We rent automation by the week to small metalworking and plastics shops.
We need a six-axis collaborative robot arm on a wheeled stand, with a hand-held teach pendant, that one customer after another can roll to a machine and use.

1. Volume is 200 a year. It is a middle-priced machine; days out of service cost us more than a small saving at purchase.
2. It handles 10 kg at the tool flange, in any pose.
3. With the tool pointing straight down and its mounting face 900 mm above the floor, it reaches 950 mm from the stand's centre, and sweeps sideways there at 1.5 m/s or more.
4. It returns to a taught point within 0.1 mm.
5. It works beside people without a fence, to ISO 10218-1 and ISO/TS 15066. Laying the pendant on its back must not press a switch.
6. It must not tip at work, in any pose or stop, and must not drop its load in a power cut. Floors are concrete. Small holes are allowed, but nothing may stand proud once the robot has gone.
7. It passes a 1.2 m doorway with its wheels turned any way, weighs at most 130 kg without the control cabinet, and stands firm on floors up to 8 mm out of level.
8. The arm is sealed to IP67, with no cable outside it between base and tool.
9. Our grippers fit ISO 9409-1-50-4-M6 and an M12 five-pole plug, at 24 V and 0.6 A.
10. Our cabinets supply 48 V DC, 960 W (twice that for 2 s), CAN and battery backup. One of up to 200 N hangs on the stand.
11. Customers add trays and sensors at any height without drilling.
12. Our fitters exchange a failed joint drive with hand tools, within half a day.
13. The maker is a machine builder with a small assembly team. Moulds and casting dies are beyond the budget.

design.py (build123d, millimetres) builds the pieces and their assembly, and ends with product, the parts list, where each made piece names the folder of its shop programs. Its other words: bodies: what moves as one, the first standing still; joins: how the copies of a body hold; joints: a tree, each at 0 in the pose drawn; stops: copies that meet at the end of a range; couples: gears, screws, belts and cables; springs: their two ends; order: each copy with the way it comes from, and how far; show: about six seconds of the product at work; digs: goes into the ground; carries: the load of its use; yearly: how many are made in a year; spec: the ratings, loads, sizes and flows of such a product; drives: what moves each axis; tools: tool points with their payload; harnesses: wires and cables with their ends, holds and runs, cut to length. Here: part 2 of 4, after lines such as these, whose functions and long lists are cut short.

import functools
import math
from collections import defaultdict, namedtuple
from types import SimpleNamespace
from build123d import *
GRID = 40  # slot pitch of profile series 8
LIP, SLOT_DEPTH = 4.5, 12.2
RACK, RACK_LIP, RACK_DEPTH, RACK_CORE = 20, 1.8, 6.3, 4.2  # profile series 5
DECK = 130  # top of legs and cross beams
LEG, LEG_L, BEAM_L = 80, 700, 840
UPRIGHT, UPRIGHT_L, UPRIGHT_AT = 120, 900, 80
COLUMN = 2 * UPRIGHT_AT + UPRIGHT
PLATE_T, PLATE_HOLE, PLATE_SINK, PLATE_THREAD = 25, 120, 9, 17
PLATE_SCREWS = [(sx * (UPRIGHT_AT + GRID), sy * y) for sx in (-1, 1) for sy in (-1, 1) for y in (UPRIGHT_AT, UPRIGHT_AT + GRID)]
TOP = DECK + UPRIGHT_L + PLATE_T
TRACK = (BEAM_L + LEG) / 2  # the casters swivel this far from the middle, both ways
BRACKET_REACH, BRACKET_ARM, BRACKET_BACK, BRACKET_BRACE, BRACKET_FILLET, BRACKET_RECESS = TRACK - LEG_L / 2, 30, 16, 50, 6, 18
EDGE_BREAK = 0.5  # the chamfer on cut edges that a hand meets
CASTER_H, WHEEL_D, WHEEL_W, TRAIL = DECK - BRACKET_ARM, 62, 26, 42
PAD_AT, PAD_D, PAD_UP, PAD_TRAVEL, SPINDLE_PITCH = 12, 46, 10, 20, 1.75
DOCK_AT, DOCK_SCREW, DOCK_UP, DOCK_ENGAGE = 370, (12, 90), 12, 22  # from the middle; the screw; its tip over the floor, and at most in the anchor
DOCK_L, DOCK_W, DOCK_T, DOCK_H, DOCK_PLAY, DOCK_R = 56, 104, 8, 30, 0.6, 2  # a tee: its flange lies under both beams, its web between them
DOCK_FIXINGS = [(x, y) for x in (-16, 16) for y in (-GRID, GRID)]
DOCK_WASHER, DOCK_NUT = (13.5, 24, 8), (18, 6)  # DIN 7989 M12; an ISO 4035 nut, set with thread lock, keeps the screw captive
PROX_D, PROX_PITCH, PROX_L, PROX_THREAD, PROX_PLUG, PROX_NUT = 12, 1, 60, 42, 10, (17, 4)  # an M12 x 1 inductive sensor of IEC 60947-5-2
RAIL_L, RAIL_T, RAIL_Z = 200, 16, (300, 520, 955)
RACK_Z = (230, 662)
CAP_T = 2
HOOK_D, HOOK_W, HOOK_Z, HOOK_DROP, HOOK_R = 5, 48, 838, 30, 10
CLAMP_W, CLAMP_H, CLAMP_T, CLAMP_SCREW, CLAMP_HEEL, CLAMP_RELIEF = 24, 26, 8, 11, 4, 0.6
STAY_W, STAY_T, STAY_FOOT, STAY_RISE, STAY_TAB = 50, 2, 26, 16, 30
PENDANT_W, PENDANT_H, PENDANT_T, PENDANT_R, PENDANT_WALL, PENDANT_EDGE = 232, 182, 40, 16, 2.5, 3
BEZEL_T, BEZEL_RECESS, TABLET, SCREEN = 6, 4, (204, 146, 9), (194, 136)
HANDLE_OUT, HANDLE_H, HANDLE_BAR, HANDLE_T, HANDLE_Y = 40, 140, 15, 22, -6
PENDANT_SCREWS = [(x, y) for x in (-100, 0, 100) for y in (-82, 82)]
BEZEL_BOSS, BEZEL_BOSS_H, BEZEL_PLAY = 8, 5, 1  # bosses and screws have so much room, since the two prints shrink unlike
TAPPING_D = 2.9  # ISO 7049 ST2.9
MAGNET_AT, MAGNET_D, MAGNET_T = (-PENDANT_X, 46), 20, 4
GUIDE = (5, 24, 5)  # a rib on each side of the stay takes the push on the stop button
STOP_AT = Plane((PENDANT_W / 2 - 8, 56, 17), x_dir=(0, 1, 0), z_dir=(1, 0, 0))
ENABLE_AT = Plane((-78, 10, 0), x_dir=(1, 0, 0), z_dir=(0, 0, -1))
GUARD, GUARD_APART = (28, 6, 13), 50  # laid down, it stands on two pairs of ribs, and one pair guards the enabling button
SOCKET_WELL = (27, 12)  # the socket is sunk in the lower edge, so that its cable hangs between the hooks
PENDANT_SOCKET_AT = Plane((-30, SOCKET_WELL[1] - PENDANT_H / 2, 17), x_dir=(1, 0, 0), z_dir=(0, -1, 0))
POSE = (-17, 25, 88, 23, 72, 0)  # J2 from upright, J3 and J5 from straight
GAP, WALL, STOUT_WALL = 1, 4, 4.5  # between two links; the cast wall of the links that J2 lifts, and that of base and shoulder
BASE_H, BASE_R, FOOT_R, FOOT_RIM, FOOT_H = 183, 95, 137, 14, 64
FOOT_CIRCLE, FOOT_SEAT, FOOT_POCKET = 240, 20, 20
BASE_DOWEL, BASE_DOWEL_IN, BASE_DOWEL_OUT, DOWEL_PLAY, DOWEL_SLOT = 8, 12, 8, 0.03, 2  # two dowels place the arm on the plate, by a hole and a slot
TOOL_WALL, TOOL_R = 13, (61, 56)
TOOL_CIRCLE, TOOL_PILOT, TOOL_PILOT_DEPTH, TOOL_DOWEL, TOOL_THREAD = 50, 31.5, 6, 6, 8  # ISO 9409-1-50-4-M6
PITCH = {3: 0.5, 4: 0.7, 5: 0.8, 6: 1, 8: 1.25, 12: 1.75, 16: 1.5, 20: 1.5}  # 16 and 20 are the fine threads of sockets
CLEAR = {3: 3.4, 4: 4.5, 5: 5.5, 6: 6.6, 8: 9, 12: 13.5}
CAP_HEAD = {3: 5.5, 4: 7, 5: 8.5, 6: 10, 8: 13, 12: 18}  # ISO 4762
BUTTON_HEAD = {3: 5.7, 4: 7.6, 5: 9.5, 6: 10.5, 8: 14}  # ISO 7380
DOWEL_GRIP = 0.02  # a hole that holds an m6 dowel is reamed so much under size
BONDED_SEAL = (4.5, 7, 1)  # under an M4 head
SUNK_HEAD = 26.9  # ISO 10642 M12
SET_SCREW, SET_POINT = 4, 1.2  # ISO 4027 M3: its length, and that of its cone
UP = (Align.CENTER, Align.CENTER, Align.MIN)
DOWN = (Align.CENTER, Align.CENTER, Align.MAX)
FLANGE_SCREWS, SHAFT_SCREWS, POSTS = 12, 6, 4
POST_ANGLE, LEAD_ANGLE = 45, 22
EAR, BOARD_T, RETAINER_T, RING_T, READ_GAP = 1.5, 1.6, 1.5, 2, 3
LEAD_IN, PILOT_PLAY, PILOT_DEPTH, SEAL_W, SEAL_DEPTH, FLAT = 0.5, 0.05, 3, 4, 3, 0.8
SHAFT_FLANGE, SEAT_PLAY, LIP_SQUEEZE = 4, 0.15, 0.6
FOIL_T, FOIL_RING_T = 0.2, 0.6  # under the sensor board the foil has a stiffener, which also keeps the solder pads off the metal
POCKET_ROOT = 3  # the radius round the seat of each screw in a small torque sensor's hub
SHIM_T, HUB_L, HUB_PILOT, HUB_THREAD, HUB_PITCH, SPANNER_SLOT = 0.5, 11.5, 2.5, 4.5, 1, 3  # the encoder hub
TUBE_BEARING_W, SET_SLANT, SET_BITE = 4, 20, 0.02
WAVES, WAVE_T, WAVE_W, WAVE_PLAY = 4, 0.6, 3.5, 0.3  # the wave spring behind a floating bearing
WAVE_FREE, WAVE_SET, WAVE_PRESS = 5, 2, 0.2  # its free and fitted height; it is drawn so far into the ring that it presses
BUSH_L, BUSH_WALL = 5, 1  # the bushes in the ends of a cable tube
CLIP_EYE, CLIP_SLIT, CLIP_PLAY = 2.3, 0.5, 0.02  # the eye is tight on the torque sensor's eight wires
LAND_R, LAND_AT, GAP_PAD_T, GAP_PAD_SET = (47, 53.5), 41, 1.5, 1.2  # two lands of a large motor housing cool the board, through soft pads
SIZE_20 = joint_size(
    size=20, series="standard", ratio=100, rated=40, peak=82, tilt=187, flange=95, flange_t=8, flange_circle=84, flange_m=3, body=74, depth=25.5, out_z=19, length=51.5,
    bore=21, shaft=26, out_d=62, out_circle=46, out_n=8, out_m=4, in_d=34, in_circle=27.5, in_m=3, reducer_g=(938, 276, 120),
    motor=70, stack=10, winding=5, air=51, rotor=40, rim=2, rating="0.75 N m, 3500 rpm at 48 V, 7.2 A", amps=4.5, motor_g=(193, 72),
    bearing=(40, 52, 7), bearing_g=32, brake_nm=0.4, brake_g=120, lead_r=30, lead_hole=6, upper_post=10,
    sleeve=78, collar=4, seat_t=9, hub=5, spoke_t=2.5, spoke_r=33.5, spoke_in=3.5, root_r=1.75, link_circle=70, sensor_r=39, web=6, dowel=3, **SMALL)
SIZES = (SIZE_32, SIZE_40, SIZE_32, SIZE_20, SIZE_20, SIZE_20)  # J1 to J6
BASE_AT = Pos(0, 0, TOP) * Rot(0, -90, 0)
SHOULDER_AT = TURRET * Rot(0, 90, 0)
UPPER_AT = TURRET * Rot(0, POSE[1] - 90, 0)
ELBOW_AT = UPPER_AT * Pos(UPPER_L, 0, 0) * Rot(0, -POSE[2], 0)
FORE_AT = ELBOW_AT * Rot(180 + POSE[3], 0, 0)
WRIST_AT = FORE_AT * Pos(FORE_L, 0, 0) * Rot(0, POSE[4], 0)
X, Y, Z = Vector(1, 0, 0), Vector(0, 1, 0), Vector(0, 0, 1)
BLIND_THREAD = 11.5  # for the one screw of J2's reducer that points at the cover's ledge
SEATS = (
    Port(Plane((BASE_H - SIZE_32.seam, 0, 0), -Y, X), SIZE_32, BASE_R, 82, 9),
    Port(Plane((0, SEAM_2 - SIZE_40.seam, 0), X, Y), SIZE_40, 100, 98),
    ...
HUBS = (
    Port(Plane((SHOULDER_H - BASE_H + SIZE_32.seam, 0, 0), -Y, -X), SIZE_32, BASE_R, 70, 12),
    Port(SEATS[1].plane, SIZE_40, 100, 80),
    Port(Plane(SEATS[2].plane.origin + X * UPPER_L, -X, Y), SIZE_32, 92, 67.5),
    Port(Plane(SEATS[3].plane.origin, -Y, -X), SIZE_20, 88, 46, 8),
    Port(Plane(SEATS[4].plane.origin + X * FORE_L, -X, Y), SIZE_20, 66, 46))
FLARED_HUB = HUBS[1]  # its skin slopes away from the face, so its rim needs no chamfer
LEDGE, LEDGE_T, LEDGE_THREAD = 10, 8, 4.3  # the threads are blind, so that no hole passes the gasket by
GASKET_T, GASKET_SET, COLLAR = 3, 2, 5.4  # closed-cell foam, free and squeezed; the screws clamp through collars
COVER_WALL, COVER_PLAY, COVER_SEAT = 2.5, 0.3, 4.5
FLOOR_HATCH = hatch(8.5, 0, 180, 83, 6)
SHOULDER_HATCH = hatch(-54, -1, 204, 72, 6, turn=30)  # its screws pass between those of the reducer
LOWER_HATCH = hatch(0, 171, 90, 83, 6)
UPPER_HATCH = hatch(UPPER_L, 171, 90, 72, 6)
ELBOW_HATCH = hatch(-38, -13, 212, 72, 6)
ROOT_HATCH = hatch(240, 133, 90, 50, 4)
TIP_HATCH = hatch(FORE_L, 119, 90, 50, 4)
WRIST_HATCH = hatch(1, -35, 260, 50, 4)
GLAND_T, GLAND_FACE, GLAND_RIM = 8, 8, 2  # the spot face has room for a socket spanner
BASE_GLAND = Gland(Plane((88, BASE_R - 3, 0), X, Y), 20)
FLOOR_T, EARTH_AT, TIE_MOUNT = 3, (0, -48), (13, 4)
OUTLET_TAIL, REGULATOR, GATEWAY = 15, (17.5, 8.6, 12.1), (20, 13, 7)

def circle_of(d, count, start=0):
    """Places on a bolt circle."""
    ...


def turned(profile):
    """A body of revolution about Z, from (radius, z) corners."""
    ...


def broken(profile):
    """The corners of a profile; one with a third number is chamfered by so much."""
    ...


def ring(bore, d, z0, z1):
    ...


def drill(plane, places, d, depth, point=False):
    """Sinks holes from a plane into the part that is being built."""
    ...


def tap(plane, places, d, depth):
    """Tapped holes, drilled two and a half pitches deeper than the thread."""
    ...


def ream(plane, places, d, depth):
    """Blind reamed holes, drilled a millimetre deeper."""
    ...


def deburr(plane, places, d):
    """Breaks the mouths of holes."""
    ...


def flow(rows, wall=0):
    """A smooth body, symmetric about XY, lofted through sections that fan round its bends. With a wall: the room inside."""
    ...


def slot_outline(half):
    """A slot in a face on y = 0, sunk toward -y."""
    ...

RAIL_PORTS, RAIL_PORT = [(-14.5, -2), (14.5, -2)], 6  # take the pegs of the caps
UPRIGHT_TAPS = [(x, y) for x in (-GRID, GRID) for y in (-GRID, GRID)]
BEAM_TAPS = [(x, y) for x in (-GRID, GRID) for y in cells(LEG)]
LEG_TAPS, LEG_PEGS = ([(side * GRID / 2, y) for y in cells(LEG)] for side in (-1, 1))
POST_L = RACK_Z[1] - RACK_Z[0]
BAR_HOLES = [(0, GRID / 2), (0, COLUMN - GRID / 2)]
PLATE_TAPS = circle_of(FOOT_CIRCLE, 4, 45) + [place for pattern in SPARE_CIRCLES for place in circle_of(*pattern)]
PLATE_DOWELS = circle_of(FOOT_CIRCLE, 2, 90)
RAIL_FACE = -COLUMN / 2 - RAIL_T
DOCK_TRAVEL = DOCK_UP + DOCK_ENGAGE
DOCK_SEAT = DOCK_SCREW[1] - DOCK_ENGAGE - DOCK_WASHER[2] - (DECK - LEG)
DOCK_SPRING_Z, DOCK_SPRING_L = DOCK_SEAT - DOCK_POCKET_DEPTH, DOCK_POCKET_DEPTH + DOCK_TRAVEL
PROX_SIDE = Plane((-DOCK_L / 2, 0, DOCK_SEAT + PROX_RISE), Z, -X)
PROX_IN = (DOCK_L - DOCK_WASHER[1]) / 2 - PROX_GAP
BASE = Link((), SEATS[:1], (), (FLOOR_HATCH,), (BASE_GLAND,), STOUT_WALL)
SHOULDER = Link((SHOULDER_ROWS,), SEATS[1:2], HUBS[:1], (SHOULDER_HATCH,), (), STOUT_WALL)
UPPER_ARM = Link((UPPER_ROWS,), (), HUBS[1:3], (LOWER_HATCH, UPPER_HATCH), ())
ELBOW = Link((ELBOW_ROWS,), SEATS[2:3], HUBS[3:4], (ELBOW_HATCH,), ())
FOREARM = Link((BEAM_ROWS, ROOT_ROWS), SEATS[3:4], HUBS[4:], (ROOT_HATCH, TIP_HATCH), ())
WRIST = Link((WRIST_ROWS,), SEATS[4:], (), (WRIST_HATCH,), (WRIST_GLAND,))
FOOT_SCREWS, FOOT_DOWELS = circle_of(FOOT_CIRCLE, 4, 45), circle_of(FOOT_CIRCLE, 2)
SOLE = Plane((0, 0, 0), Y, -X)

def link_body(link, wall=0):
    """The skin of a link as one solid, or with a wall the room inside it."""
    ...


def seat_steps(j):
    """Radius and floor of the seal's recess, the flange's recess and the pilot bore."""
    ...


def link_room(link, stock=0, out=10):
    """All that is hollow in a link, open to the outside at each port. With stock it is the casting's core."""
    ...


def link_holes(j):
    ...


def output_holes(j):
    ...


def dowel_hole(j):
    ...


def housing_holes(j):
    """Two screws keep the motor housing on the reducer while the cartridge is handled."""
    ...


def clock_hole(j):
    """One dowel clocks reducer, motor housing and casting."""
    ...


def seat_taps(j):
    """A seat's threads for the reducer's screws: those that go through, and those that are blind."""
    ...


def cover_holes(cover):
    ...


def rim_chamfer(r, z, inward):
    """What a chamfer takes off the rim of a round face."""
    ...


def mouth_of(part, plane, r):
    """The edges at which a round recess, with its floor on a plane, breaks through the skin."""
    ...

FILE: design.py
def casting(link):
    skin, room = link_body(link), link_room(link)
    with BuildPart() as cast:
        add(skin)
        add(room, mode=Mode.SUBTRACT)
        for plane, j, face_r, *_ in link.seats:
            add(plane * rim_chamfer(face_r, j.seam, -1), mode=Mode.SUBTRACT)
            through, blind = seat_taps(j)
            tap(plane.offset(-j.collar), through, j.flange_m, j.seat_t + 2 * PITCH[j.flange_m])
            if blind:
                tap(plane.offset(-j.collar), blind, j.flange_m, BLIND_THREAD)
            drill(plane.offset(-j.collar), clock_hole(j), j.dowel + 0.1, j.dowel + 1, point=True)
        for plane, j, face_r, *_ in link.hubs:
            if plane is not FLARED_HUB.plane:
                add(plane * rim_chamfer(face_r, j.seam + GAP, 1), mode=Mode.SUBTRACT)
            drill(plane.offset(j.link_z + j.web), link_holes(j), CLEAR[j.out_m], j.web)
            drill(plane.offset(j.link_z + j.web), dowel_hole(j), j.dowel + 0.1, j.web)
        for cover in link.hatches:
            chamfer(mouth_of(cast, cover.plane, cover.r), EDGE_BREAK)
            tap(cover.plane, cover_holes(cover), 3, LEDGE_THREAD)
        for plane, d in link.glands:
            drill(plane.offset(5), [(0, 0)], d + 2 * GLAND_FACE, 5)
            drill(plane, [(0, 0)], d, GLAND_T)
    return cast.part


def make_base():
    bell = casting(BASE)
    with BuildPart() as base:
        add(bell)
        add(SOLE * rim_chamfer(FOOT_R, 0, -1), mode=Mode.SUBTRACT)
        drill(Plane.YZ.offset(FOOT_H), FOOT_SCREWS, FOOT_POCKET, FOOT_H - FOOT_SEAT)
        drill(Plane.YZ.offset(FOOT_SEAT), FOOT_SCREWS, CLEAR[8], FOOT_SEAT)
        for y, z in FOOT_SCREWS:
            chamfer(mouth_of(base, Plane((FOOT_SEAT, y, z), Y, X), FOOT_POCKET / 2), EDGE_BREAK)
        chamfer(mouth_of(base, BASE_GLAND.plane, BASE_GLAND.d / 2 + GLAND_FACE), EDGE_BREAK)
        ream(SOLE, FOOT_DOWELS[:1], BASE_DOWEL + DOWEL_PLAY, BASE_DOWEL_OUT + 1)
        with BuildSketch(SOLE):
            with Locations(FOOT_DOWELS[1]):
                SlotCenterToCenter(DOWEL_SLOT, BASE_DOWEL + DOWEL_PLAY)
        extrude(amount=-BASE_DOWEL_OUT - 1, mode=Mode.SUBTRACT)
    return base.part


def make_shoulder():
    return casting(SHOULDER)


def make_upper_arm():
    return casting(UPPER_ARM)


def make_elbow():
    return casting(ELBOW)


def make_forearm():
    return casting(FOREARM)


def make_wrist():
    return casting(WRIST)


def cover_of(link, cover):
    """A round piece of the skin with a rim and screw bosses that sit on the gasket; z = 0 is the ledge."""
    skin, room = (flow(link.rows[0], wall).moved(cover.plane.location.inverse()) for wall in (0, COVER_WALL))
    with BuildPart() as hollow:
        with BuildSketch():
            Circle(cover.r - COVER_PLAY - COVER_WALL)
            with Locations(*cover_holes(cover)):
                Circle(LEDGE / 2, mode=Mode.SUBTRACT)
        extrude(amount=60)
        add(room, mode=Mode.INTERSECT)
    with BuildPart() as lid:
        with Locations((0, 0, GASKET_SET)):
            Cylinder(cover.r - COVER_PLAY, 60, align=UP)
        add(skin, mode=Mode.INTERSECT)
        add(hollow.part, mode=Mode.SUBTRACT)
        with Locations(*cover_holes(cover)):
            Cylinder(COLLAR / 2, GASKET_SET, align=UP)
        drill(Plane.XY.offset(COVER_SEAT), cover_holes(cover), CLEAR[3], COVER_SEAT)
        drill(Plane.XY.offset(COVER_SEAT + 50), cover_holes(cover), BUTTON_HEAD[3] + 0.6, 50)
    return lid.part


def make_shoulder_cover():
    return cover_of(SHOULDER, SHOULDER_HATCH)


def make_lower_arm_cap():
    return cover_of(UPPER_ARM, LOWER_HATCH)


def make_upper_arm_cap():
    return cover_of(UPPER_ARM, UPPER_HATCH)


def make_elbow_cover():
    return cover_of(ELBOW, ELBOW_HATCH)


def make_forearm_root_cap():
    return cover_of(FOREARM, ROOT_HATCH)


def make_forearm_tip_cap():
    return cover_of(FOREARM, TIP_HATCH)


def make_wrist_cover():
    return cover_of(WRIST, WRIST_HATCH)


def make_gasket(cover):
    with BuildPart() as gasket:
        with BuildSketch():
            Circle(cover.r - COVER_PLAY)
            Circle(cover.r - LEDGE, mode=Mode.SUBTRACT)
            with Locations(*cover_holes(cover)):
                Circle(COLLAR / 2 + 0.1, mode=Mode.SUBTRACT)
        extrude(amount=GASKET_T)
    return gasket.part


def make_floor_plate():
    with BuildPart() as plate:
        with BuildSketch():
            Circle(FLOOR_HATCH.r - COVER_PLAY)
            with Locations(*cover_holes(FLOOR_HATCH)):
                Circle(CLEAR[3] / 2, mode=Mode.SUBTRACT)
            with Locations(EARTH_AT):
                Circle(2, mode=Mode.SUBTRACT)  # M4 for the earth screw
        extrude(amount=FLOOR_T)
    return plate.part


TOOL_FACE = SIZE_20.link_z + TOOL_WALL
TOOL_TAPS, TOOL_PIN = circle_of(TOOL_CIRCLE, 4, 45), circle_of(TOOL_CIRCLE, 1)
TOOL_MOUTHS = ((TOOL_TAPS, 6), (TOOL_PIN, TOOL_DOWEL), (link_holes(SIZE_20), CAP_HEAD[SIZE_20.out_m] + 1))
TOOL_RECESS = (42, 5)  # room for the torque sensor's wires


def tool_flange_profile():
    j = SIZE_20
    return broken([(0, j.link_z), (j.sensor_r, j.link_z), (j.sensor_r, j.link_z - PILOT_DEPTH, LEAD_IN), (j.flange / 2 - 1, j.link_z - PILOT_DEPTH),
                   (j.flange / 2 - 1, j.seam + GAP, LEAD_IN), (TOOL_R[0], j.seam + GAP, LEAD_IN), (TOOL_R[0], j.seam + GAP + 6), (TOOL_R[1], TOOL_FACE, 2), (0, TOOL_FACE)])


def make_tool_flange():
    j, face, blank = SIZE_20, Plane.XY.offset(TOOL_FACE), turned(tool_flange_profile())
    under = Plane((0, 0, j.link_z), X, -Z)
    with BuildPart() as flange:
        add(blank)
        drill(face, [(0, 0)], TOOL_PILOT, TOOL_PILOT_DEPTH)
        tap(face, TOOL_TAPS, 6, TOOL_THREAD)
        ream(face, TOOL_PIN, TOOL_DOWEL, TOOL_THREAD)
        drill(face, link_holes(j), CLEAR[j.out_m], TOOL_WALL)
        drill(face, link_holes(j), CAP_HEAD[j.out_m] + 1, TOOL_WALL - j.web)
        for places, d in TOOL_MOUTHS:
            deburr(face, places, d)
        deburr(face, [(0, 0)], TOOL_PILOT)
        drill(under, [(0, 0)], *TOOL_RECESS)
        drill(under, dowel_hole(j), j.dowel + 0.1, j.web, point=True)
    return flange.part


# ---------------------------------------------------------------- made pieces of a joint
def post_holes(j):
    return circle_of(2 * j.post_r, POSTS, POST_ANGLE)


POST_THREAD = 5.5


def motor_housing_profile(j):
    """The reducer's body, the stator and a bonded bearing each have a bore with a shoulder; a floating bearing's goes through. The lands are cut from a skirt round the brake."""
    pilot, waist, stator, body = (j.sleeve - SEAT_PLAY) / 2, j.motor / 2 + 3.5, (j.motor + 0.05) / 2, (j.body + PILOT_PLAY) / 2
    clear, seat, step = j.motor / 2 - j.rim + 1, (j.bearing[1] + 0.03) / 2, -j.depth - 1
    back, floor = [(waist, j.back_z, LEAD_IN)], j.wall_z - j.bearing[2]
    mouth = [(seat, j.back_z, 0.3)] if j.pressed else [(seat - 1.5, j.back_z), (seat - 1.5, floor), (seat, floor)]
    if j.cooled:
        shoulder = [*back, (LAND_R[1], j.back_z)] if waist > LAND_R[1] else []
        back = [*shoulder, (LAND_R[1], j.land_z, 0.3), (LAND_R[0], j.land_z, 0.3), (LAND_R[0], j.back_z)]
    return broken([(body, 0, LEAD_IN), (j.flange / 2, 0, LEAD_IN), (j.flange / 2, -j.collar, LEAD_IN), (pilot, -j.collar), (pilot, step - 2), (waist, step - 8),
                   *back, *mouth, (seat, j.wall_z, LEAD_IN), (clear, j.wall_z), (clear, j.stack_z), (stator, j.stack_z), (stator, step, LEAD_IN), (body, step)])


def make_motor_housing(j):
    back, blank = Plane((0, 0, j.back_z), X, -Z), turned(motor_housing_profile(j))
    with BuildPart() as housing:
        add(blank)
        if j.cooled:
            with Locations(back):
                Box(j.flange, 2 * LAND_AT, 2 * j.post, align=UP, mode=Mode.SUBTRACT)
        drill(Plane.XY, circle_of(j.flange_circle, FLANGE_SCREWS), CLEAR[j.flange_m], j.collar)
        drill(Plane.XY, housing_holes(j), 3, j.collar)
        drill(Plane.XY, clock_hole(j), j.dowel - DOWEL_GRIP, j.collar)
        drill(Plane.XY.offset(j.wall_z), circle_of(2 * j.lead_r, 1, LEAD_ANGLE), j.lead_hole, j.wall_z - j.back_z)
        tap(back, post_holes(j), 3, POST_THREAD)
    return housing.part


def make_gap_pad():
    with BuildPart() as pad:
        with BuildSketch():
            Circle(LAND_R[1])
            Circle(LAND_R[0], mode=Mode.SUBTRACT)
            split(bisect_by=Plane.ZX.offset(LAND_AT))
        extrude(amount=GAP_PAD_T)
    return pad.part


def shaft_thread(j):
    """Where the thread for the encoder hub starts and ends in the shaft's tail."""
    return j.ring_z + HUB_L - HUB_THREAD + 0.5, j.ring_z + HUB_L + 1.5 * HUB_PITCH


def rotor_shaft_profile(j, grinding_stock=0):
    """A collar for the magnet ring, the bearing's journal, a slimmer length for the brake, and in that the encoder hub's pilot."""
    front, bore, journal = j.input_z + 2.5, j.shaft_bore / 2, j.journal / 2 + grinding_stock
    magnets, tail, pilot, floor = (j.rotor - 0.03) / 2, j.bearing[0] / 2 - 0.15, j.thread / 2 + 0.25, shaft_thread(j)[0]
    shoulder = [(magnets, j.bearing_z, 0.3), (journal, j.bearing_z)] if j.pressed else []
    return broken([((j.in_d + 0.02) / 2, front, LEAD_IN), (j.rotor / 2 + 2, front, LEAD_IN), (j.rotor / 2 + 2, j.input_z), (magnets, j.input_z), *shoulder,
                   (journal, j.back_z + 1.5), (tail, j.back_z + 0.5), (tail, j.end_z, 0.3), (pilot, j.end_z, 0.3), (pilot, floor), (bore, floor),
                   (bore, j.input_z - SHAFT_FLANGE), (j.bore / 2, j.input_z - SHAFT_FLANGE), (j.bore / 2, j.input_z), ((j.in_d + 0.02) / 2, j.input_z)])


def make_rotor_shaft(j):
    blank, thread = turned(rotor_shaft_profile(j)), ring(0, j.thread, *shaft_thread(j))
    with BuildPart() as shaft:
        add(blank)
        add(thread, mode=Mode.SUBTRACT)
        drill(Plane.XY.offset(j.input_z), circle_of(j.in_circle, SHAFT_SCREWS), CLEAR[j.in_m], SHAFT_FLANGE)
        with BuildSketch(Plane.XY.offset(j.back_z - 2)):  # two flats drive the brake disc
            with PolarLocations(j.bearing[0] / 2 - FLAT, 2):
                Rectangle(5, 30, align=(Align.MIN, Align.CENTER))
        extrude(amount=-j.post, mode=Mode.SUBTRACT)
    return shaft.part


def encoder_hub_profile(j):
    """Carries the motor's encoder ring and the cable tube's bearing. It screws out of the shaft with both rings and the tube, which frees brake and torque sensor."""
    seat, flange, pilot, front = (j.ring_seat - 0.03) / 2, j.bearing[0] / 2 - 0.15, j.thread / 2 + 0.25 - 0.015, j.ring_z + HUB_L
    race, recess = (j.tube_bearing[1] + 0.03) / 2, j.out_track_r + 0.5
    return broken([(recess, j.ring_z), (seat, j.ring_z, 0.3), (seat, j.ring_z + RING_T), (flange, j.ring_z + RING_T), (flange, j.shim_z), (pilot, j.shim_z),
                   (pilot, j.shim_z + HUB_PILOT - 0.5), (j.thread / 2, j.shim_z + HUB_PILOT), (j.thread / 2, front, LEAD_IN), (race - 1, front),
                   (race - 1, j.shim_z + TUBE_BEARING_W), (race, j.shim_z + TUBE_BEARING_W), (race, j.shim_z, 0.3), (recess, j.shim_z)])


def make_encoder_hub(j):
    blank = turned(encoder_hub_profile(j))
    with BuildPart() as hub:
        add(blank)
        with Locations((0, 0, j.ring_z)):
            Box(j.bearing[0], SPANNER_SLOT, RING_T - 0.5, align=UP, mode=Mode.SUBTRACT)
    return hub.part


def make_encoder_shim(j):
    """Sets the air gap of both rings. It is cut in thicknesses of 0.1 to 0.9, and picked on the bench."""
    with BuildPart() as shim:
        with BuildSketch():
            Circle(j.bearing[0] / 2)
            Circle(j.thread / 2 + 0.4, mode=Mode.SUBTRACT)
        extrude(amount=SHIM_T)
    return shim.part


def torque_sensor_profile(j):
    """A spigot centres it in the reducer's output, on which the hub bears as far out as the screws' heads. Its rim stands clear, and centres the next link."""
    spigot, rim = (j.shaft + 5 - PILOT_PLAY) / 2, j.sensor_r - PILOT_PLAY
    return broken([(j.tube / 2, j.out_z + 1.8, LEAD_IN), (j.shaft / 2 + 1, j.out_z + 1.8), (j.shaft / 2 + 1, j.out_z - 0.8), (spigot, j.out_z - 0.8, 0.3), (spigot, j.out_z),
                   (j.web_r - 0.5, j.out_z), (j.web_r + 0.5, j.spoke_z), (rim, j.spoke_z, LEAD_IN), (rim, j.link_z, LEAD_IN), (j.dish_r - 0.5, j.link_z), (j.dish_r - 0.5, j.boss_z),
                   (j.tube / 2, j.boss_z)])


def sensor_windows(j, spokes=True):
    """The room between hub and rim. The rim has a boss for each of the link's screws."""
    with BuildSketch() as windows:
        Circle(j.spoke_r)
        Circle(j.foot_r, mode=Mode.SUBTRACT)
        if j.spoke_in:
            with Locations(*output_holes(j)):
                Circle(j.web_r - j.out_circle / 2, mode=Mode.SUBTRACT)
        with Locations(*link_holes(j)):
            Circle(j.out_m, mode=Mode.SUBTRACT)
        if spokes:
            with PolarLocations(j.dish_r, j.out_n):
                Rectangle(j.dish_r, j.spoke_t, mode=Mode.SUBTRACT)
        corners = [v for v in windows.vertices() if abs(v.Y) > 0.5 and round(math.hypot(v.X, v.Y), 2) in (j.foot_r, j.spoke_r)]
        fillet(corners, j.root_r)
    return windows.sketch


def set_screw_planes(j):
    """The cone points of two set screws on the cable tube. They slant, so that the key passes over the sensor's rim."""
    return [Plane(Rot(0, 0, j.half_step + turn) * Pos(j.tube / 2 - SET_BITE, 0, j.boss_z - 4) * Rot(0, 90 - SET_SLANT, 0)) for turn in (0, -90)]


def head_pocket(j):
    """The room for a screw's head between two spokes. Their pull reaches the screw through its round root."""
    with BuildPart() as pocket:
        Cylinder(j.pocket_r, j.boss_z - j.hub_z, align=UP)
        fillet(pocket.edges().sort_by(Axis.Z)[0], POCKET_ROOT)
    return pocket.part


def make_torque_sensor(j):
    """Tall, thin spokes bend under the joint's torque, and are stiff against its tilt. Each stands on a rib between two of the hub's screws."""
    top, floor, blank = Plane.XY.offset(j.link_z), Plane.XY.offset(j.hub_z), turned(torque_sensor_profile(j))
    dish, windows, relief = ring(2 * j.boss_r, 2 * j.rib_r, j.hub_z, j.link_z), top * sensor_windows(j), top * sensor_windows(j, spokes=False)
    under, pocket = Plane((0, 0, j.spoke_z), X, -Z), head_pocket(j)
    with BuildPart() as sensor:
        add(blank)
        add(dish, mode=Mode.SUBTRACT)
        extrude(relief, j.link_z - j.boss_z, dir=-Z, mode=Mode.SUBTRACT)
        extrude(windows, j.link_z - j.out_z, dir=-Z, mode=Mode.SUBTRACT)
        if j.spoke_in:  # pockets for the heads of the hub's screws; from below, the same cut frees each spoke from the reducer's face
            add([floor * Pos(x, y) * pocket for x, y in output_holes(j)], mode=Mode.SUBTRACT)
            add([under * Pos(x, y) * pocket for x, y in circle_of(2 * j.web_r, j.out_n)], mode=Mode.SUBTRACT)
        else:
            with BuildSketch(floor):  # channels for the heads of the hub's screws
                with PolarLocations(j.out_circle / 2, j.out_n, j.half_step):
                    Rectangle(j.web_r - j.rib_r + 2, 2 * j.out_m)
            extrude(amount=j.boss_z - j.hub_z, mode=Mode.SUBTRACT)
        drill(floor, output_holes(j), CLEAR[j.out_m], j.hub)
        drill(top, link_holes(j), j.out_m - PITCH[j.out_m], j.link_z - j.spoke_z)
        drill(top, link_holes(j), j.out_m, 2 * j.out_m)
        drill(top, dowel_hole(j), j.dowel - j.sensor_grip, j.link_z - j.spoke_z)
        for tip in set_screw_planes(j):
            drill(tip.offset(SET_SCREW), [(0, 0)], 3, SET_SCREW + 2)
    return sensor.part


def make_sensor_board(j):
    """Lies in the torque sensor's dish, soldered on to the gauge foil."""
    with BuildPart() as board:
        with BuildSketch():
            Circle(j.sensor_board_r)
            Circle(j.boss_r + 0.2, mode=Mode.SUBTRACT)
        extrude(amount=BOARD_T)
    return board.part


def cable_tube_profile(j):
    """One end is clamped in the torque sensor. The other has a collar, with the bearing's journal before it and the output encoder's ring behind."""
    body, journal = (j.tube - 0.03) / 2, (j.tube_bearing[0] - 0.03) / 2
    return broken([(j.tube_bore / 2, j.boss_z), (body, j.boss_z, LEAD_IN), (body, j.shim_z + TUBE_BEARING_W + 2), (journal, j.shim_z + TUBE_BEARING_W + 1), (journal, j.shim_z),
                   (journal + 0.8, j.shim_z), (journal + 0.8, j.ring_z + RING_T), (body, j.ring_z + RING_T), (body, j.tail_z, 0.3), (j.tube_bore / 2, j.tail_z)])


def make_cable_tube(j):
    return turned(cable_tube_profile(j))


def make_drive_board(j):
    """z = 0 faces the encoder rings. The leads of motor and brake come up through the two notches."""
    with BuildPart() as board:
        with BuildSketch():
            Circle(j.board_r)
            Circle(j.tube / 2 + 1, mode=Mode.SUBTRACT)
            with Locations(*post_holes(j)):
                Circle(1.6, mode=Mode.SUBTRACT)
            with PolarLocations(j.notch_r + 15, 2, -LEAD_ANGLE):
                SlotOverall(30, j.lead_hole, mode=Mode.SUBTRACT)
        extrude(amount=BOARD_T)
        for x, y in j.pegs:  # of the motor's socket
            drill(Plane.XY.offset(BOARD_T), [(x, -y)], 3, BOARD_T)
    return board.part


def make_retaining_plate(j):
    """Holds the cable's grommet on the axis, from two of the board's posts. The wires go in sideways, through a slot."""
    with BuildPart() as plate:
        with BuildSketch():
            with PolarLocations(j.post_r / 2, 2, -POST_ANGLE, 4 * POST_ANGLE):
                SlotCenterToCenter(j.post_r, 8)
            Circle(j.bundle / 2 + 6)
            Circle(j.bundle / 2 + 2, mode=Mode.SUBTRACT)
            Rectangle(j.post_r, 3, align=(Align.MAX, Align.CENTER), mode=Mode.SUBTRACT)
            with Locations(*post_holes(j)[::3]):
                Circle(CLEAR[3] / 2, mode=Mode.SUBTRACT)
        extrude(amount=RETAINER_T)
    return plate.part


# ---------------------------------------------------------------- bought pieces of a joint
def make_reducer_housing(j):
    bore, cup, top = j.shaft / 2 + 0.45, j.out_d / 2 + 0.45, j.out_z - 1
    blank = turned(broken([(bore, -j.depth), (j.body / 2, -j.depth, 0.8), (j.body / 2, 0), (j.flange / 2, 0), (j.flange / 2, j.flange_t), (j.body / 2, j.flange_t),
                           (j.body / 2, top, 0.8), (cup, top), (cup, 2), (bore, 2)]))
    with BuildPart() as housing:
        add(blank)
        drill(Plane.XY.offset(j.flange_t), circle_of(j.flange_circle, FLANGE_SCREWS), CLEAR[j.flange_m], j.flange_t)
        drill(Plane.XY.offset(j.flange_t), housing_holes(j), CLEAR[3], j.flange_t)
        drill(Plane.XY.offset(j.flange_t), housing_holes(j), CAP_HEAD[3] + 0.5, j.flange_t - j.sunk_z)
        drill(Plane.XY.offset(j.flange_t), clock_hole(j), j.dowel + 0.1, j.flange_t)
    return housing.part

def make_reducer_output(j):
    bore, recess = j.shaft / 2 + 0.45, j.shaft / 2 + 2.5
    blank = turned(broken([(bore, 2.3), (j.out_d / 2, 2.3), (j.out_d / 2, j.out_z, 0.5), (recess, j.out_z, 0.3), (recess, j.out_z - 1), (bore, j.out_z - 1)]))
    with BuildPart() as output:
        add(blank)
        drill(Plane.XY.offset(j.out_z), output_holes(j), j.out_m, 1.5 * j.out_m)
    return output.part


def make_wave_generator(j):
    blank = turned(broken([(j.bore / 2, j.input_z), (j.in_d / 2, j.input_z, 0.4), (j.in_d / 2, -j.depth - 0.4), (j.shaft / 2, -j.depth - 0.4), (j.shaft / 2, j.out_z + 1),
                           (j.bore / 2, j.out_z + 1)]))
    with BuildPart() as shaft:
        add(blank)
        drill(Plane((0, 0, j.input_z), X, -Z), circle_of(j.in_circle, SHAFT_SCREWS), j.in_m, 4.5)
    return shaft.part


def make_stator(j):
    """The lamination stack with its potted end windings."""
    outer, inner, front = j.motor / 2 - j.rim, j.air / 2 + 1.3, j.stack_z + j.stack
    return turned(broken([(j.air / 2, j.stack_z), (inner, j.stack_z), (inner, j.stack_z - j.winding, 1), (outer, j.stack_z - j.winding, 1), (outer, j.stack_z),
                          (j.motor / 2, j.stack_z, 0.4), (j.motor / 2, front), (outer, front), (outer, front + j.winding, 1), (inner, front + j.winding, 1), (inner, front),
                          (j.air / 2, front)]))


def make_rotor(j):
    outer = j.air / 2 - 0.6
    return turned(broken([(j.rotor / 2, j.stack_z - 2), (outer, j.stack_z - 2), (outer, j.input_z), (j.rotor / 2, j.input_z, 0.4)]))


def bearing_ring(bore, d, top, width):
    return turned(broken([(r, z, 0.3) for r, z in ((bore / 2, top), (bore / 2, top - width), (d / 2, top - width), (d / 2, top))]))


def raceway(j, bore, d, play, mode):
    """A ring of the rear bearing."""
    blank = bearing_ring(bore, d, j.bearing_z, j.bearing[2])
    with BuildPart() as race:
        add(blank)
        with Locations((0, 0, j.bearing_z - j.bearing[2] / 2)):
            Torus(sum(j.bearing[:2]) / 4, j.bearing[2] / 4 + play, mode=mode)
    return race.part


def make_bearing_inner(j):
    return raceway(j, j.bearing[0], sum(j.bearing[:2]) / 2 - 0.1, 0, Mode.ADD)


def make_bearing_outer(j):
    return raceway(j, sum(j.bearing[:2]) / 2, j.bearing[1], 0.05, Mode.SUBTRACT)


def make_wave_spring(j):
    """Lies between the brake's magnet and the bearing's outer ring, which slides in its greased bore. It presses with 50 to 80 N, and takes up 0.5 each way."""
    outer, rise = j.bearing[1] / 2 - WAVE_PLAY, (WAVE_SET + WAVE_PRESS - WAVE_T) / 2
    rims = [Edge.make_spline([(x, y, j.back_z + rise + rise * math.cos(WAVES * math.atan2(y, x))) for x, y in circle_of(2 * r, 12 * WAVES)], periodic=True)
            for r in (outer - WAVE_W, outer)]
    with BuildPart() as spring:
        extrude(Face.make_surface_from_curves(*rims), WAVE_T, dir=Z)
    return spring.part


def make_tube_bearing_inner(j):
    return bearing_ring(j.tube_bearing[0], sum(j.tube_bearing) / 2 - 0.1, TUBE_BEARING_W, TUBE_BEARING_W)


def make_tube_bearing_outer(j):
    return bearing_ring(sum(j.tube_bearing) / 2, j.tube_bearing[1], TUBE_BEARING_W, TUBE_BEARING_W)


def make_brake_magnet(j):
    """Coil, springs, armature and counter plate, with four ears under the posts and a channel for the motor's leads."""
    bore, slot = j.bearing[0] / 2 + 0.6, j.lead_r - j.lead_hole / 2 - 1.5
    blank = turned([(bore, j.back_z), (j.brake_r, j.back_z), (j.brake_r, j.brake_z), (bore, j.brake_z), (bore, j.brake_z + 1.5), (slot, j.brake_z + 1.5),
                    (slot, j.brake_z + 4.2), (bore, j.brake_z + 4.2)])
    with BuildPart() as magnet:
        add(blank)
        with BuildSketch(Plane.XY.offset(j.back_z)):
            with PolarLocations(j.post_r - 2.5, POSTS, POST_ANGLE):
                SlotCenterToCenter(5, 7)
        extrude(amount=-EAR)
        drill(Plane.XY.offset(j.back_z), post_holes(j), 3.2, EAR)
        with BuildSketch(Plane.XY.offset(j.back_z)):
            with PolarLocations(j.lead_r + 4.5, 1, LEAD_ANGLE):
                SlotCenterToCenter(10, j.lead_hole)
        extrude(amount=-j.post, mode=Mode.SUBTRACT)
    return magnet.part


def make_brake_disc(j):
    with BuildSketch() as hub:
        Circle(j.bearing[0] / 2 - 0.1)
        Rectangle(j.bearing[0] - 2 * FLAT + 0.06, j.bearing[0], mode=Mode.INTERSECT)
    with BuildPart() as disc:
        with BuildSketch(Plane.XY.offset(j.brake_z + 1.6)):
            Circle(j.lead_r - j.lead_hole / 2 - 2)
            add(hub.sketch, mode=Mode.SUBTRACT)
        extrude(amount=2.5)
    return disc.part


def encoder_ring(bore, r):
    return turned(broken([(bore / 2, 0), (r, 0), (r, RING_T), (bore / 2, RING_T, 0.3)]))


def make_motor_encoder_ring(j):
    return encoder_ring(j.ring_seat, j.track_r)


def make_output_encoder_ring(j):
    return encoder_ring(j.tube, j.out_track_r)


def make_gauge_foil(j):
    """Two full bridges on one foil. Four tails run from a ring in the dish, over the ribs, and fold down both flanks of their spokes, where the gauges lie at half height.

    They lie next to the spoke's foot, well short of its middle, where the bending changes sign. At the rated torque sizes 40, 32 and 20 read 370, 190 and 128 microstrain.
    """
    wall, gauge, middle = j.rib_r - 0.02, j.gauge_r, (j.spoke_z + j.boss_z) / 2
    hat = turned([(j.boss_r + 0.5, j.hub_z), (wall, j.hub_z), (wall, j.boss_z), (gauge + 3, j.boss_z), (gauge + 3, j.boss_z + FOIL_T), (wall - FOIL_T, j.boss_z + FOIL_T),
                  (wall - FOIL_T, j.hub_z + FOIL_RING_T), (j.boss_r + 0.5, j.hub_z + FOIL_RING_T)])
    with BuildPart() as foil:
        with BuildSketch(Plane.XY.offset(j.hub_z)):
            Circle(j.sensor_board_r)
            with PolarLocations(0, 4):
                Rectangle(gauge + 2.5, j.spoke_t + 2 * FOIL_T, align=(Align.MIN, Align.CENTER))
        extrude(amount=j.link_z - j.hub_z)
        add(hat, mode=Mode.INTERSECT)
        with BuildSketch(Plane.XY.offset(j.boss_z)):
            with PolarLocations(gauge, 4):
                Rectangle(2.5, j.spoke_t + 2 * FOIL_T, align=(Align.MIN, Align.CENTER))
                Rectangle(2.5, j.spoke_t, align=(Align.MIN, Align.CENTER), mode=Mode.SUBTRACT)
        extrude(amount=middle - 2 - j.boss_z)
    return foil.part


def make_lip_seal(j):
    """A face seal; its lip is drawn free, into the link that it wipes."""
    (outer, floor), (inner, _), _ = seat_steps(j)
    lip = j.seam + GAP + LIP_SQUEEZE
    return turned([(inner, floor), (outer, floor), (outer, j.seam - 1), (inner + 1.5, j.seam - 1), (outer - 0.5, lip), (outer - 1.5, lip), (inner, j.seam - 0.5)])


def bush(j, r, wall=BUSH_WALL):
    """A bush of radius r with a flange, for an end of the cable tube; z = 0 is that end. The wires pass it loosely."""
    bore = j.tube_bore / 2 - wall
    return turned(broken([(bore, -BUSH_L, 0.3), (r, -BUSH_L, 0.3), (r, 0), (j.tube / 2 - 0.5, 0), (j.tube / 2 - 0.5, BUSH_WALL), (bore, BUSH_WALL, 0.6)]))


def make_guard_ring(j):
    """Rubber, 3 % tight in the tube's rear end."""
    return bush(j, 0.515 * j.tube_bore)


def make_lead_clip(j):
    """A split bush, bonded in the tube's front end. It is sprung open over the wires; the tube's bore shuts it, and its two jaws squeeze the torque sensor's lead."""
    blank, jaw = bush(j, j.tube_bore / 2 - CLIP_PLAY, j.clip_wall), CLIP_EYE / 2 + BUSH_WALL
    with BuildPart() as clip:
        with BuildSketch():
            with Locations((-j.eye_r - jaw, 0)):
                SlotCenterToCenter(2 * jaw, 2 * jaw)
        extrude(amount=0.5 - BUSH_L)
        fillet(clip.edges().filter_by(Plane.XY), 0.4)
        Cylinder((j.tube_bore - BUSH_WALL) / 2, 3 * BUSH_L, mode=Mode.INTERSECT)
        add(blank)
        drill(Plane.XY, [(-j.eye_r, 0)], CLIP_EYE, BUSH_L)
        Box(j.tube, CLIP_SLIT, 3 * BUSH_L, align=(Align.MAX, Align.CENTER, Align.CENTER), mode=Mode.SUBTRACT)
    return clip.part


def make_grommet(j):
    bore, waist = j.bundle / 2, j.bundle / 2 + 2
    return turned(broken([(bore, -1.5, 0.5), (waist + 2, -1.5), (waist + 2, 0), (waist, 0), (waist, RETAINER_T), (waist + 2, RETAINER_T), (waist + 2, RETAINER_T + 1.5),
                          (bore, RETAINER_T + 1.5, 0.5)]))


# ---------------------------------------------------------------- pendant
SHELL_T = PENDANT_T - BEZEL_T
SCREEN_Z = SHELL_T + BEZEL_RECESS - GASKET_SET


def make_pendant_shell():
    with BuildPart() as handle:
        with BuildSketch(Plane.XY.offset(6)) as loop:
            with Locations((-PENDANT_W / 2 + 12, HANDLE_Y)):
                Trapezoid(HANDLE_H + 16, HANDLE_OUT + 12, 66, rotation=90, align=(Align.CENTER, Align.MIN))
            fillet(loop.vertices().group_by(Axis.X)[0], 20)
            with Locations((-PENDANT_W / 2, HANDLE_Y)):
                RectangleRounded(2 * (HANDLE_OUT - HANDLE_BAR), HANDLE_H - 42, 12, mode=Mode.SUBTRACT)
        extrude(amount=HANDLE_T)
        fillet([edge for edge in handle.edges().filter_by(Plane.XY) if edge.center().X < -PENDANT_W / 2 + 11], 6)
    with BuildPart() as room:
        with BuildSketch(Plane.XY.offset(PENDANT_WALL)):
            RectangleRounded(PENDANT_W - 2 * PENDANT_WALL, PENDANT_H - 2 * PENDANT_WALL, PENDANT_R - PENDANT_WALL)
        extrude(amount=SHELL_T)
        fillet(room.edges().group_by(Axis.Z)[0], 3)
        with Locations(*PENDANT_SCREWS):
            Cylinder(7.5, PENDANT_T, align=UP, mode=Mode.SUBTRACT)
        with GridLocations(TABLET[0] - 90, PENDANT_H - 28, 2, 2):  # ribs under the tablet
            Box(3, 26, SCREEN_Z - TABLET[2], align=UP, mode=Mode.SUBTRACT)
        with Locations(MAGNET_AT):
            Cylinder(MAGNET_D / 2 + PENDANT_WALL, MAGNET_T + PENDANT_WALL, align=UP, mode=Mode.SUBTRACT)
        with Locations(STOP_AT.offset(-PENDANT_WALL)):
            Cylinder(16, 12, align=UP, mode=Mode.SUBTRACT)
        with Locations(PENDANT_SOCKET_AT.offset(-PENDANT_WALL)):
            Box(SOCKET_WELL[0] + 2 * PENDANT_WALL, 2 * SHELL_T, SOCKET_WELL[1] + PENDANT_WALL, align=UP, mode=Mode.SUBTRACT)
    with BuildPart() as shell:
        with BuildSketch():
            RectangleRounded(PENDANT_W, PENDANT_H, PENDANT_R)
        extrude(amount=SHELL_T)
        fillet(shell.edges().group_by(Axis.Z)[0], PENDANT_EDGE)
        add(handle.part)
        with BuildSketch(Plane(MAGNET_AT, X, -Z)):
            with GridLocations(STAY_W + GUIDE[0] + 1, 0, 2, 1):
                Rectangle(*GUIDE[:2])
        extrude(amount=GUIDE[2], taper=8)
        with BuildSketch(Plane((0, ENABLE_AT.origin.Y), X, -Z)):
            with GridLocations(-2 * ENABLE_AT.origin.X, GUARD_APART, 2, 2):
                SlotOverall(*GUARD[:2])
        extrude(amount=GUARD[2], taper=5)
        add(room.part, mode=Mode.SUBTRACT)
        drill(Plane.XY.offset(SHELL_T), PENDANT_SCREWS, TAPPING_D + BEZEL_PLAY, SHELL_T)
        drill(Plane.XY.offset(SHELL_T), PENDANT_SCREWS, BEZEL_BOSS + BEZEL_PLAY, BEZEL_BOSS_H)
        drill(Plane.XY.offset(SHELL_T - 8), PENDANT_SCREWS, 7, SHELL_T)
        drill(Plane.XY.offset(MAGNET_T), [MAGNET_AT], MAGNET_D + 0.2, MAGNET_T)
        drill(STOP_AT.offset(10), [(0, 0)], 27, 10)
        drill(PENDANT_SOCKET_AT.offset(SOCKET_WELL[1]), [(0, 0)], *SOCKET_WELL)
        for plane in (STOP_AT, ENABLE_AT, PENDANT_SOCKET_AT):
            drill(plane, [(0, 0)], 16.2, PENDANT_WALL)
    return shell.part


def make_pendant_bezel():
    with BuildPart() as bezel:
        with BuildSketch(Plane.XY.offset(SHELL_T)):
            RectangleRounded(PENDANT_W, PENDANT_H, PENDANT_R)
            RectangleRounded(*SCREEN, 3, mode=Mode.SUBTRACT)
        extrude(amount=BEZEL_T)
        chamfer(bezel.faces().sort_by(Axis.Z)[-1].outer_wire().edges(), PENDANT_EDGE)
        with BuildSketch(Plane.XY.offset(SHELL_T)):
            RectangleRounded(TABLET[0] + 1.2, TABLET[1] + 1.2, 6)
        extrude(amount=BEZEL_RECESS, mode=Mode.SUBTRACT)
        with Locations(*[(x, y, SHELL_T - BEZEL_BOSS_H) for x, y in PENDANT_SCREWS]):
            Cylinder(BEZEL_BOSS / 2, BEZEL_BOSS_H, align=UP)
            Cylinder(1.15, 8.5, align=UP, mode=Mode.SUBTRACT)
    return bezel.part


def make_tablet():
    with BuildPart() as tablet:
        with BuildSketch(Plane.XY.offset(SCREEN_Z)):
            RectangleRounded(*TABLET[:2], 6)
        extrude(amount=-TABLET[2])
    return tablet.part


def make_screen_gasket():
    with BuildPart() as gasket:
        with BuildSketch():
            RectangleRounded(*TABLET[:2], 6)
            RectangleRounded(*SCREEN, 3, mode=Mode.SUBTRACT)
        extrude(amount=GASKET_T)
    return gasket.part


def make_switch_body():
    """A 16 mm panel switch; the panel's face is z = 0."""
    return turned([(0, -24), (7.5, -24), (7.5, -10), (8, -10), (8, 0), (10, 0), (10, 4), (4.05, 4), (4.05, -6), (0, -6)])


def make_stop_button():
    return turned(broken([(0, -2), (4, -2), (4, 8), (12, 8), (12, 18, 3), (0, 18)]))


def make_enabling_button():
    return turned(broken([(0, -2), (4, -2), (4, 8), (9, 8), (9, 11, 1), (0, 11)]))


def make_magnet():
    return ring(0, MAGNET_D, 0, MAGNET_T)


# ---------------------------------------------------------------- standard parts
def screw(d, length, head, top, key, tip=None):
    """Shank toward -z, then the corners of the head, and a hexagon socket."""
    tip = tip or min(0.12 * d, 0.6)
    blank = turned([(0, -length), (d / 2 - tip, -length), (d / 2, tip - length), *head, (0, top)])
    with BuildPart() as part:
        add(blank)
        with BuildSketch(Plane.XY.offset(top)):
            RegularPolygon(key / 2, 6, major_radius=False)
        extrude(amount=-0.6 * key, mode=Mode.SUBTRACT)
    return part.part


def make_cap_screw(d, length):
    r = CAP_HEAD[d] / 2
    return screw(d, length, [(d / 2, 0), (r, 0), (r, 0.9 * d), (0.9 * r, d)], d, {3: 2.5, 4: 3, 5: 4, 6: 5, 8: 6, 12: 10}[d])


def make_button_screw(d, length):
    r, high = BUTTON_HEAD[d] / 2, 0.55 * d
    return screw(d, length, [(d / 2, 0), (r, 0), (r, 0.15 * high), (0.9 * r, 0.4 * high), (0.46 * r, high)], high, {3: 2, 4: 2.5, 5: 3, 6: 4, 8: 5}[d])


def make_caster_screw():
    return screw(12, 45, [(6, 6 - SUNK_HEAD / 2), (SUNK_HEAD / 2, 0)], 0, 8)


def make_tapping_screw():
    return screw(TAPPING_D, 9.5, [(TAPPING_D / 2, 0), (2.75, 0), (2.75, 1.4), (1.8, 2.4)], 2.4, 2)


def make_set_screw():
    return screw(3, SET_SCREW, [(1.5, 0)], 0, 1.5, SET_POINT)


def make_dowel(d, length):
    return turned(broken([(0, 0), (d / 2, 0, 0.4), (d / 2, length, 0.4), (0, length)]))


def hexagon(across, z0, z1):
    with BuildPart() as prism:
        with BuildSketch(Plane.XY.offset(z0)):
            RegularPolygon(across / 2, 6, major_radius=False)
        extrude(amount=z1 - z0)
    return prism.part


def make_post(length):
    blank = turned(broken([(0, -6), (1.5, -6, 0.3), (1.5, -0.75), (1.175, -0.75), (1.175, 0), (3.245, 0, 0.44), (3.245, length, 0.44), (0, length)]))
    flats = Rot(0, 0, 30) * hexagon(5.5, -6, length)
    with BuildPart() as post:
        add(blank)
        add(flats, mode=Mode.INTERSECT)
        drill(Plane.XY.offset(length), [(0, 0)], 3, 6)
    return post.part


def make_socket(thread, nose, length):
    """A round panel socket: its thread goes to -z, its hexagon and coupling stand on z = 0."""
    collar = hexagon(thread + 4, 0, 4)
    with BuildPart() as socket:
        add(collar)
        Cylinder(thread / 2, GLAND_T, align=DOWN)
        Cylinder(nose / 2, length, align=UP)
        drill(Plane.XY.offset(length), [(0, 0)], nose - 3, length - 5)
    return socket.part


def make_tool_socket():
    """Takes an M12 A plug of IEC 61076-2-101; its flange stands on z = 0."""
    flange, mouth = hexagon(20, 0, 4), ring(8.4, 12, -5, 4)
    with BuildPart() as socket:
        add(flange)
        Cylinder(8, OUTLET_TAIL, align=DOWN)
        add(mouth, mode=Mode.SUBTRACT)
        drill(Plane.XY.offset(4), [(0, 0), *circle_of(5.5, 4, 45)], 1, 8)
    return socket.part


def make_bonded_seal():
    return ring(*BONDED_SEAL[:2], 0, BONDED_SEAL[2])


def make_floor_spacer():
    return ring(3.2, 5, 0, GASKET_SET)


def make_socket_cap():
    """Screws into the tool socket when no tool is plugged in; z = 0 is the socket's face."""
    return turned(broken([(0, 0), (4.5, 0), (4.5, -6), (6, -6, 0.5), (6, 0), (7.5, 0), (7.5, 5, 1), (0, 5)]))


def make_module(size):
    with BuildPart() as module:
        Box(*size, align=UP)
    return module.part


def make_nut(d, across, high):
    body = hexagon(across, 0, high)
    with BuildPart() as nut:
        add(body)
        drill(Plane.XY.offset(high), [(0, 0)], d, high)
    return nut.part


def make_slot_nut(d):
    """Drop-in nut for slot 8; its shoulders bear on z = 0, and the slot runs along x."""
    with BuildPart() as nut:
        with BuildSketch(Plane.YZ.offset(-8)):
            Polygon(*slot_outline(((3.9, -1.2), (3.9, 0), (6.75, 0), (6.75, 4), (4.35, 6.4))), align=None)
        extrude(amount=22)
        with Locations((11.65, 0, -5.95)):
            Sphere(1.75)
        Cylinder(d / 2, 20, mode=Mode.SUBTRACT)
    return nut.part


def end_cap(w, h, pegs, d):
    with BuildPart() as cap:
        with BuildSketch():
            RectangleRounded(w, h, 2)
        extrude(amount=CAP_T)
        with Locations(*pegs):
            Cylinder(d / 2 + 0.04, 6, align=DOWN)
    return cap.part


def make_tie_mount():
    with BuildPart() as mount:
        Box(TIE_MOUNT[0], TIE_MOUNT[0], 1, align=UP)
        Box(7, 4, TIE_MOUNT[1], align=UP)
        with Locations((0, 0, 1.2)):
            Box(3.6, 4, 1.6, align=UP, mode=Mode.SUBTRACT)
    return mount.part


def make_rail_cap():
    return end_cap(GRID, RAIL_T, RAIL_PORTS, RAIL_PORT)


def make_rack_cap():
    return end_cap(RACK, RACK, [(0, 0)], RACK_CORE)


# ---------------------------------------------------------------- where each copy stands, and in which order they go together
PLACES, BODIES, JOINS, JOINTS, COUPLES, DRIVES = defaultdict(list), defaultdict(list, stand=[]), [], [], [], []
STOPS, SPRINGS, DOCK_LEADS = [], [], []
FLIP = Rot(180, 0, 0)


def place(piece, at, body="stand"):
    """Notes one more copy of a piece, and gives its name."""
    PLACES[piece].append(at)
    BODIES[body].append(f"{piece}-{len(PLACES[piece])}")
    return BODIES[body][-1]


def pattern(piece, at, places, z, body="stand", turn=Location()):
    return [place(piece, at * Pos(x, y, z) * turn, body) for x, y in places]


def point(at, *local):
    return [round(v, 4) for v in (at * Pos(*local)).position]


def way(at, direction=Z):
    return [round(v, 7) for v in (at * Pos(direction)).position - at.position]


def frame(origin, x_dir, z_dir):
    return Plane(origin, x_dir, z_dir).location


def put(copies, direction=None, travel=40):
    step = {"put": [copies] if isinstance(copies, str) else copies}
    return step | {"from": list(direction), "travel": travel} if direction else step


def group(name, *steps):
    return {"group": name, "steps": list(steps)}


def hinge(name, on, moves, at, **more):
    JOINTS.append({"name": name, "type": "hinge", "on": on, "moves": moves, "at": point(at, 0, 0, 0), "axis": way(at), **more})


def lay_caster(k, at):
    swivel, wheel, foot = (f"caster {k} {part}" for part in ("swivel", "wheel", "foot"))
    hinge(swivel, "stand", swivel, at)
    hinge(wheel, swivel, wheel, axle := at * frame((-TRAIL, 0, WHEEL_D / 2), X, Y))
    hinge(foot, swivel, foot, spindle := at * Pos(PAD_AT, 0, 0), type="screw", pitch=SPINDLE_PITCH, range=[-round(360 * PAD_TRAVEL / SPINDLE_PITCH), 0])
    return [place("Caster race", at), place("Caster frame", at, swivel), place("Caster wheel", axle, wheel),
            *(place(f"Caster {part}", spindle, foot) for part in ("spindle", "pad", "thumbwheel"))]


def lay_dock(side):
    """Once the stand is level on its pads, each docking screw is tightened from above with a key that is preset to 4 N m."""
    name, at = f"dock {(3 + side) // 2}", frame((side * DOCK_AT, 0, DECK - LEG), X * side, Z)
    top, mouth = at * Pos(0, 0, DOCK_SEAT + DOCK_TRAVEL), at * PROX_SIDE.location
    block, spring = place("Docking block", at), place("Docking spring", at * Pos(0, 0, DOCK_SPRING_Z))
    washer, bolt = place("Docking washer", top, name), place("Docking screw", top * Pos(0, 0, DOCK_WASHER[2]), name)
    stop, sensor = place("Docking stop nut", at * Pos(0, 0, -DOCK_T) * FLIP, name), place("Docking sensor", mouth * Pos(0, 0, -PROX_IN))
    hinge(name, "stand", name, at, type="turn-slide", range=[-DOCK_TRAVEL, 0])
    STOPS.extend({"joint": f"{name}.slide", "at": end, "between": [copy, block]} for end, copy in ((-DOCK_TRAVEL, washer), (0, stop)))
    SPRINGS.append({"copy": spring, "from": ["stand", point(at, 0, 0, DOCK_SPRING_Z)], "to": [name, point(top, 0, 0, 0)]})
    # The sensor's lead is tied to the rear cross beam, on its inner face and on its top.
    ties = [(place("Tie mount", spot), spot) for spot in (frame((side * COLUMN / 2, GRID / 2, DECK - LEG / 2), X, -Y), frame((side * GRID / 4, 1.5 * GRID, DECK), Y, Z))]
    JOINS.extend([tie, "Cross beam-2", "glue"] for tie, _ in ties)  # epoxy
    DOCK_LEADS.append((name, side, sensor, mouth * Pos(0, 0, PROX_L - PROX_IN), ties))
    nuts = pattern("Slot nut M6", at, DOCK_FIXINGS, LIP, turn=FLIP)
    return [*(put(tie, way(spot), 10) for tie, spot in ties), put(nuts[:2], X * side, 100), put(nuts[2:], X * side, 100),
            group(name, put(block), put(sensor, way(mouth)), put(place("Docking sensor nut", mouth), way(mouth), PROX_L),
                  put(spring, Z, 50), put(washer, Z), put(bolt, Z, 100), put(stop, -Z)),
            put("@" + name, -Z, 80), put(pattern("Dock fixing screw", at, DOCK_FIXINGS, -DOCK_T, turn=FLIP), -Z)]


def lay_frame():
    """Screws are started in the core bores, slid into the slots, and tightened through the key holes, to the 7 N m that the slots' lips bear."""
    steps = [put([place("Cross beam", frame((-BEAM_L / 2, y, DECK - LEG / 2), Y, X)) for y in (-UPRIGHT_AT, UPRIGHT_AT)]), *lay_dock(-1), *lay_dock(1)]
    for side in (-1, 1):
        for y in (-UPRIGHT_AT, UPRIGHT_AT):
            upright = place("Upright", at := frame((side * UPRIGHT_AT, y, DECK), X * side, Z))
            screws = pattern("Profile screw", at, UPRIGHT_TAPS, -LIP, turn=FLIP)
            steps += [group(upright.lower(), put(upright), put(screws, -Z)), put("@" + upright.lower(), X * side, BEAM_L / 2)]
    for side in (-1, 1):
        end = frame((side * BEAM_L / 2, 0, DECK - LEG / 2), Y, X * side)
        screws = pattern("Profile screw", end, [(x + at, y) for x, y in BEAM_TAPS for at in (-UPRIGHT_AT, UPRIGHT_AT)], LIP)
        steps += [put(screws, X * side), put(place("Leg", frame((side * TRACK, -LEG_L / 2, DECK - LEG / 2), Z, Y)), -Y, LEG_L)]
    for k, (side, out) in enumerate(((-1, -1), (1, -1), (1, 1), (-1, 1)), 1):
        at = frame((side * TRACK, out * LEG_L / 2, DECK), Y * out, Z)
        end = at * frame((0, 0, -LEG / 2), Z, X)
        dowels = pattern("Bracket dowel", end, LEG_PEGS, -12)
        JOINS.extend([dowel, f"Leg-{(3 + side) // 2}", "press"] for dowel in dowels)
        steps += [put(dowels, Y * out), put(place("Caster bracket", at), Y * out), put(pattern("Bracket screw", end, LEG_TAPS, BRACKET_BACK), Y * out),
                  put(lay_caster(k, Pos(side * TRACK, out * TRACK, 0)), -Z), put(place("Caster screw", at * Pos(BRACKET_REACH, 0, 0)), Z, 60)]
    return steps


def lay_fittings():
    front, side = frame((0, -COLUMN / 2, 0), Z, -Y), frame((-COLUMN / 2, 0, 0), Z, -X)
    bar_z = (RACK_Z[0] + RACK / 2, RACK_Z[1] - RACK / 2)
    rail_at = [(z, x) for z in RAIL_Z for x in (-UPRIGHT_AT, UPRIGHT_AT)]
    hook_at = [(HOOK_Z - CLAMP_SCREW, x) for x in (-UPRIGHT_AT, UPRIGHT_AT)]
    rack_at = [(z, along - COLUMN / 2) for z in bar_z for _, along in BAR_HOLES]
    nuts = [pattern("Slot nut M6", front, [at], -LIP) for at in sorted(rail_at + hook_at)] + [pattern("Slot nut M4", side, [at], -LIP) for at in rack_at]
    steps = [put(a + b, Z, UPRIGHT_L) for a, b in zip(nuts[::2], nuts[1::2])]
    steps += [put(place("Adapter plate", Pos(0, 0, TOP - PLATE_T)), Z), put(pattern("Plate screw", Location(), PLATE_SCREWS, TOP - PLATE_SINK), Z, 50),
              put(dowels := pattern("Base dowel", Location(), PLATE_DOWELS, TOP - BASE_DOWEL_IN), Z)]
    JOINS.extend([dowel, "Adapter plate-1", "press"] for dowel in dowels)
    for z in RAIL_Z:
        rail = place("Rail", at := frame((-RAIL_L / 2, -(COLUMN + RAIL_T) / 2, z), Z, X))
        steps.append(put(rail, -Y))
        if z == RAIL_Z[2]:
            steps.append(put(place("Slot nut M6", frame((0, RAIL_FACE + LIP, z), X, -Y)), X, RAIL_L))
        for end, out in ((Rot(0, 180, 0), -X), (Pos(0, 0, RAIL_L), X)):
            JOINS.append([cap := place("Rail cap", at * end), rail, "press"])
            steps.append(put(cap, out))
    steps += [put(pattern("Rail screw", front, rail_at, RAIL_T - SLOT_DEPTH), -Y),
              put(place("Pendant stay", frame((0, RAIL_FACE, RAIL_Z[2]), -Y, -X)), -Y),
              {"put": [place("Stay screw", frame((0, RAIL_FACE - STAY_T, RAIL_Z[2]), X, -Y))], "path": [[0, -14, 0], [STAY_W, 0, 0]]}]
    for x in (-UPRIGHT_AT, UPRIGHT_AT):
        steps += [put(place("Hook", Pos(x, -(COLUMN + HOOK_D) / 2, HOOK_Z)), -Y), put(place("Hook clamp", frame((x - CLAMP_W / 2, -COLUMN / 2, HOOK_Z), Z, X)), -Y)]
    steps.append(put(pattern("Hook screw", front, hook_at, CLAMP_T), -Y))
    middle = -(COLUMN + RACK) / 2
    steps += [put([place("Rack bar", frame((middle, -COLUMN / 2, z), -Z, Y)) for z in bar_z], -X), put(pattern("Rack fixing screw", side, rack_at, RACK - RACK_DEPTH), -X)]
    for out in (-1, 1):
        screws = pattern("Rack corner screw", frame((middle, out * COLUMN / 2, 0), Z, Y * out), [(z, 0) for z in bar_z], RACK_LIP)
        post = place("Rack post", at := Pos(middle, out * (COLUMN + RACK) / 2, RACK_Z[0]))
        steps += [put(screws, Y * out), put(post, Z, POST_L + 10)]
        for end, direction in ((FLIP, -Z), (Pos(0, 0, POST_L), Z)):
            JOINS.append([cap := place("Rack cap", at * end), post, "press"])
            steps.append(put(cap, direction))
    return steps


# For each joint: the body and casting that hold the cartridge, and the body on its output.
HOLDERS = ("stand", "shoulder", "elbow", "forearm", "wrist", "wrist")
CASTINGS = ("Base-1", "Shoulder-1", "Elbow-1", "Forearm-1", "Wrist-1", "Wrist-1")
OUTPUTS = ("shoulder", "upper arm", "upper arm", "elbow", "forearm", "flange")
CHAIN = ("stand", "shoulder", "upper arm", "elbow", "forearm", "wrist", "flange")
SEAT_AT = [at * seat.plane.location for at, seat in zip((BASE_AT, SHOULDER_AT, ELBOW_AT, FORE_AT, WRIST_AT, WRIST_AT), SEATS)]
HUB_AT = [at * hub.plane.location for at, hub in zip((SHOULDER_AT, UPPER_AT, UPPER_AT, ELBOW_AT, FORE_AT), HUBS)] + [SEAT_AT[5] * Rot(0, 0, POSE[5])]
PARTS = [{} for _ in SIZES]  # each joint's copies, by the plain name of the piece
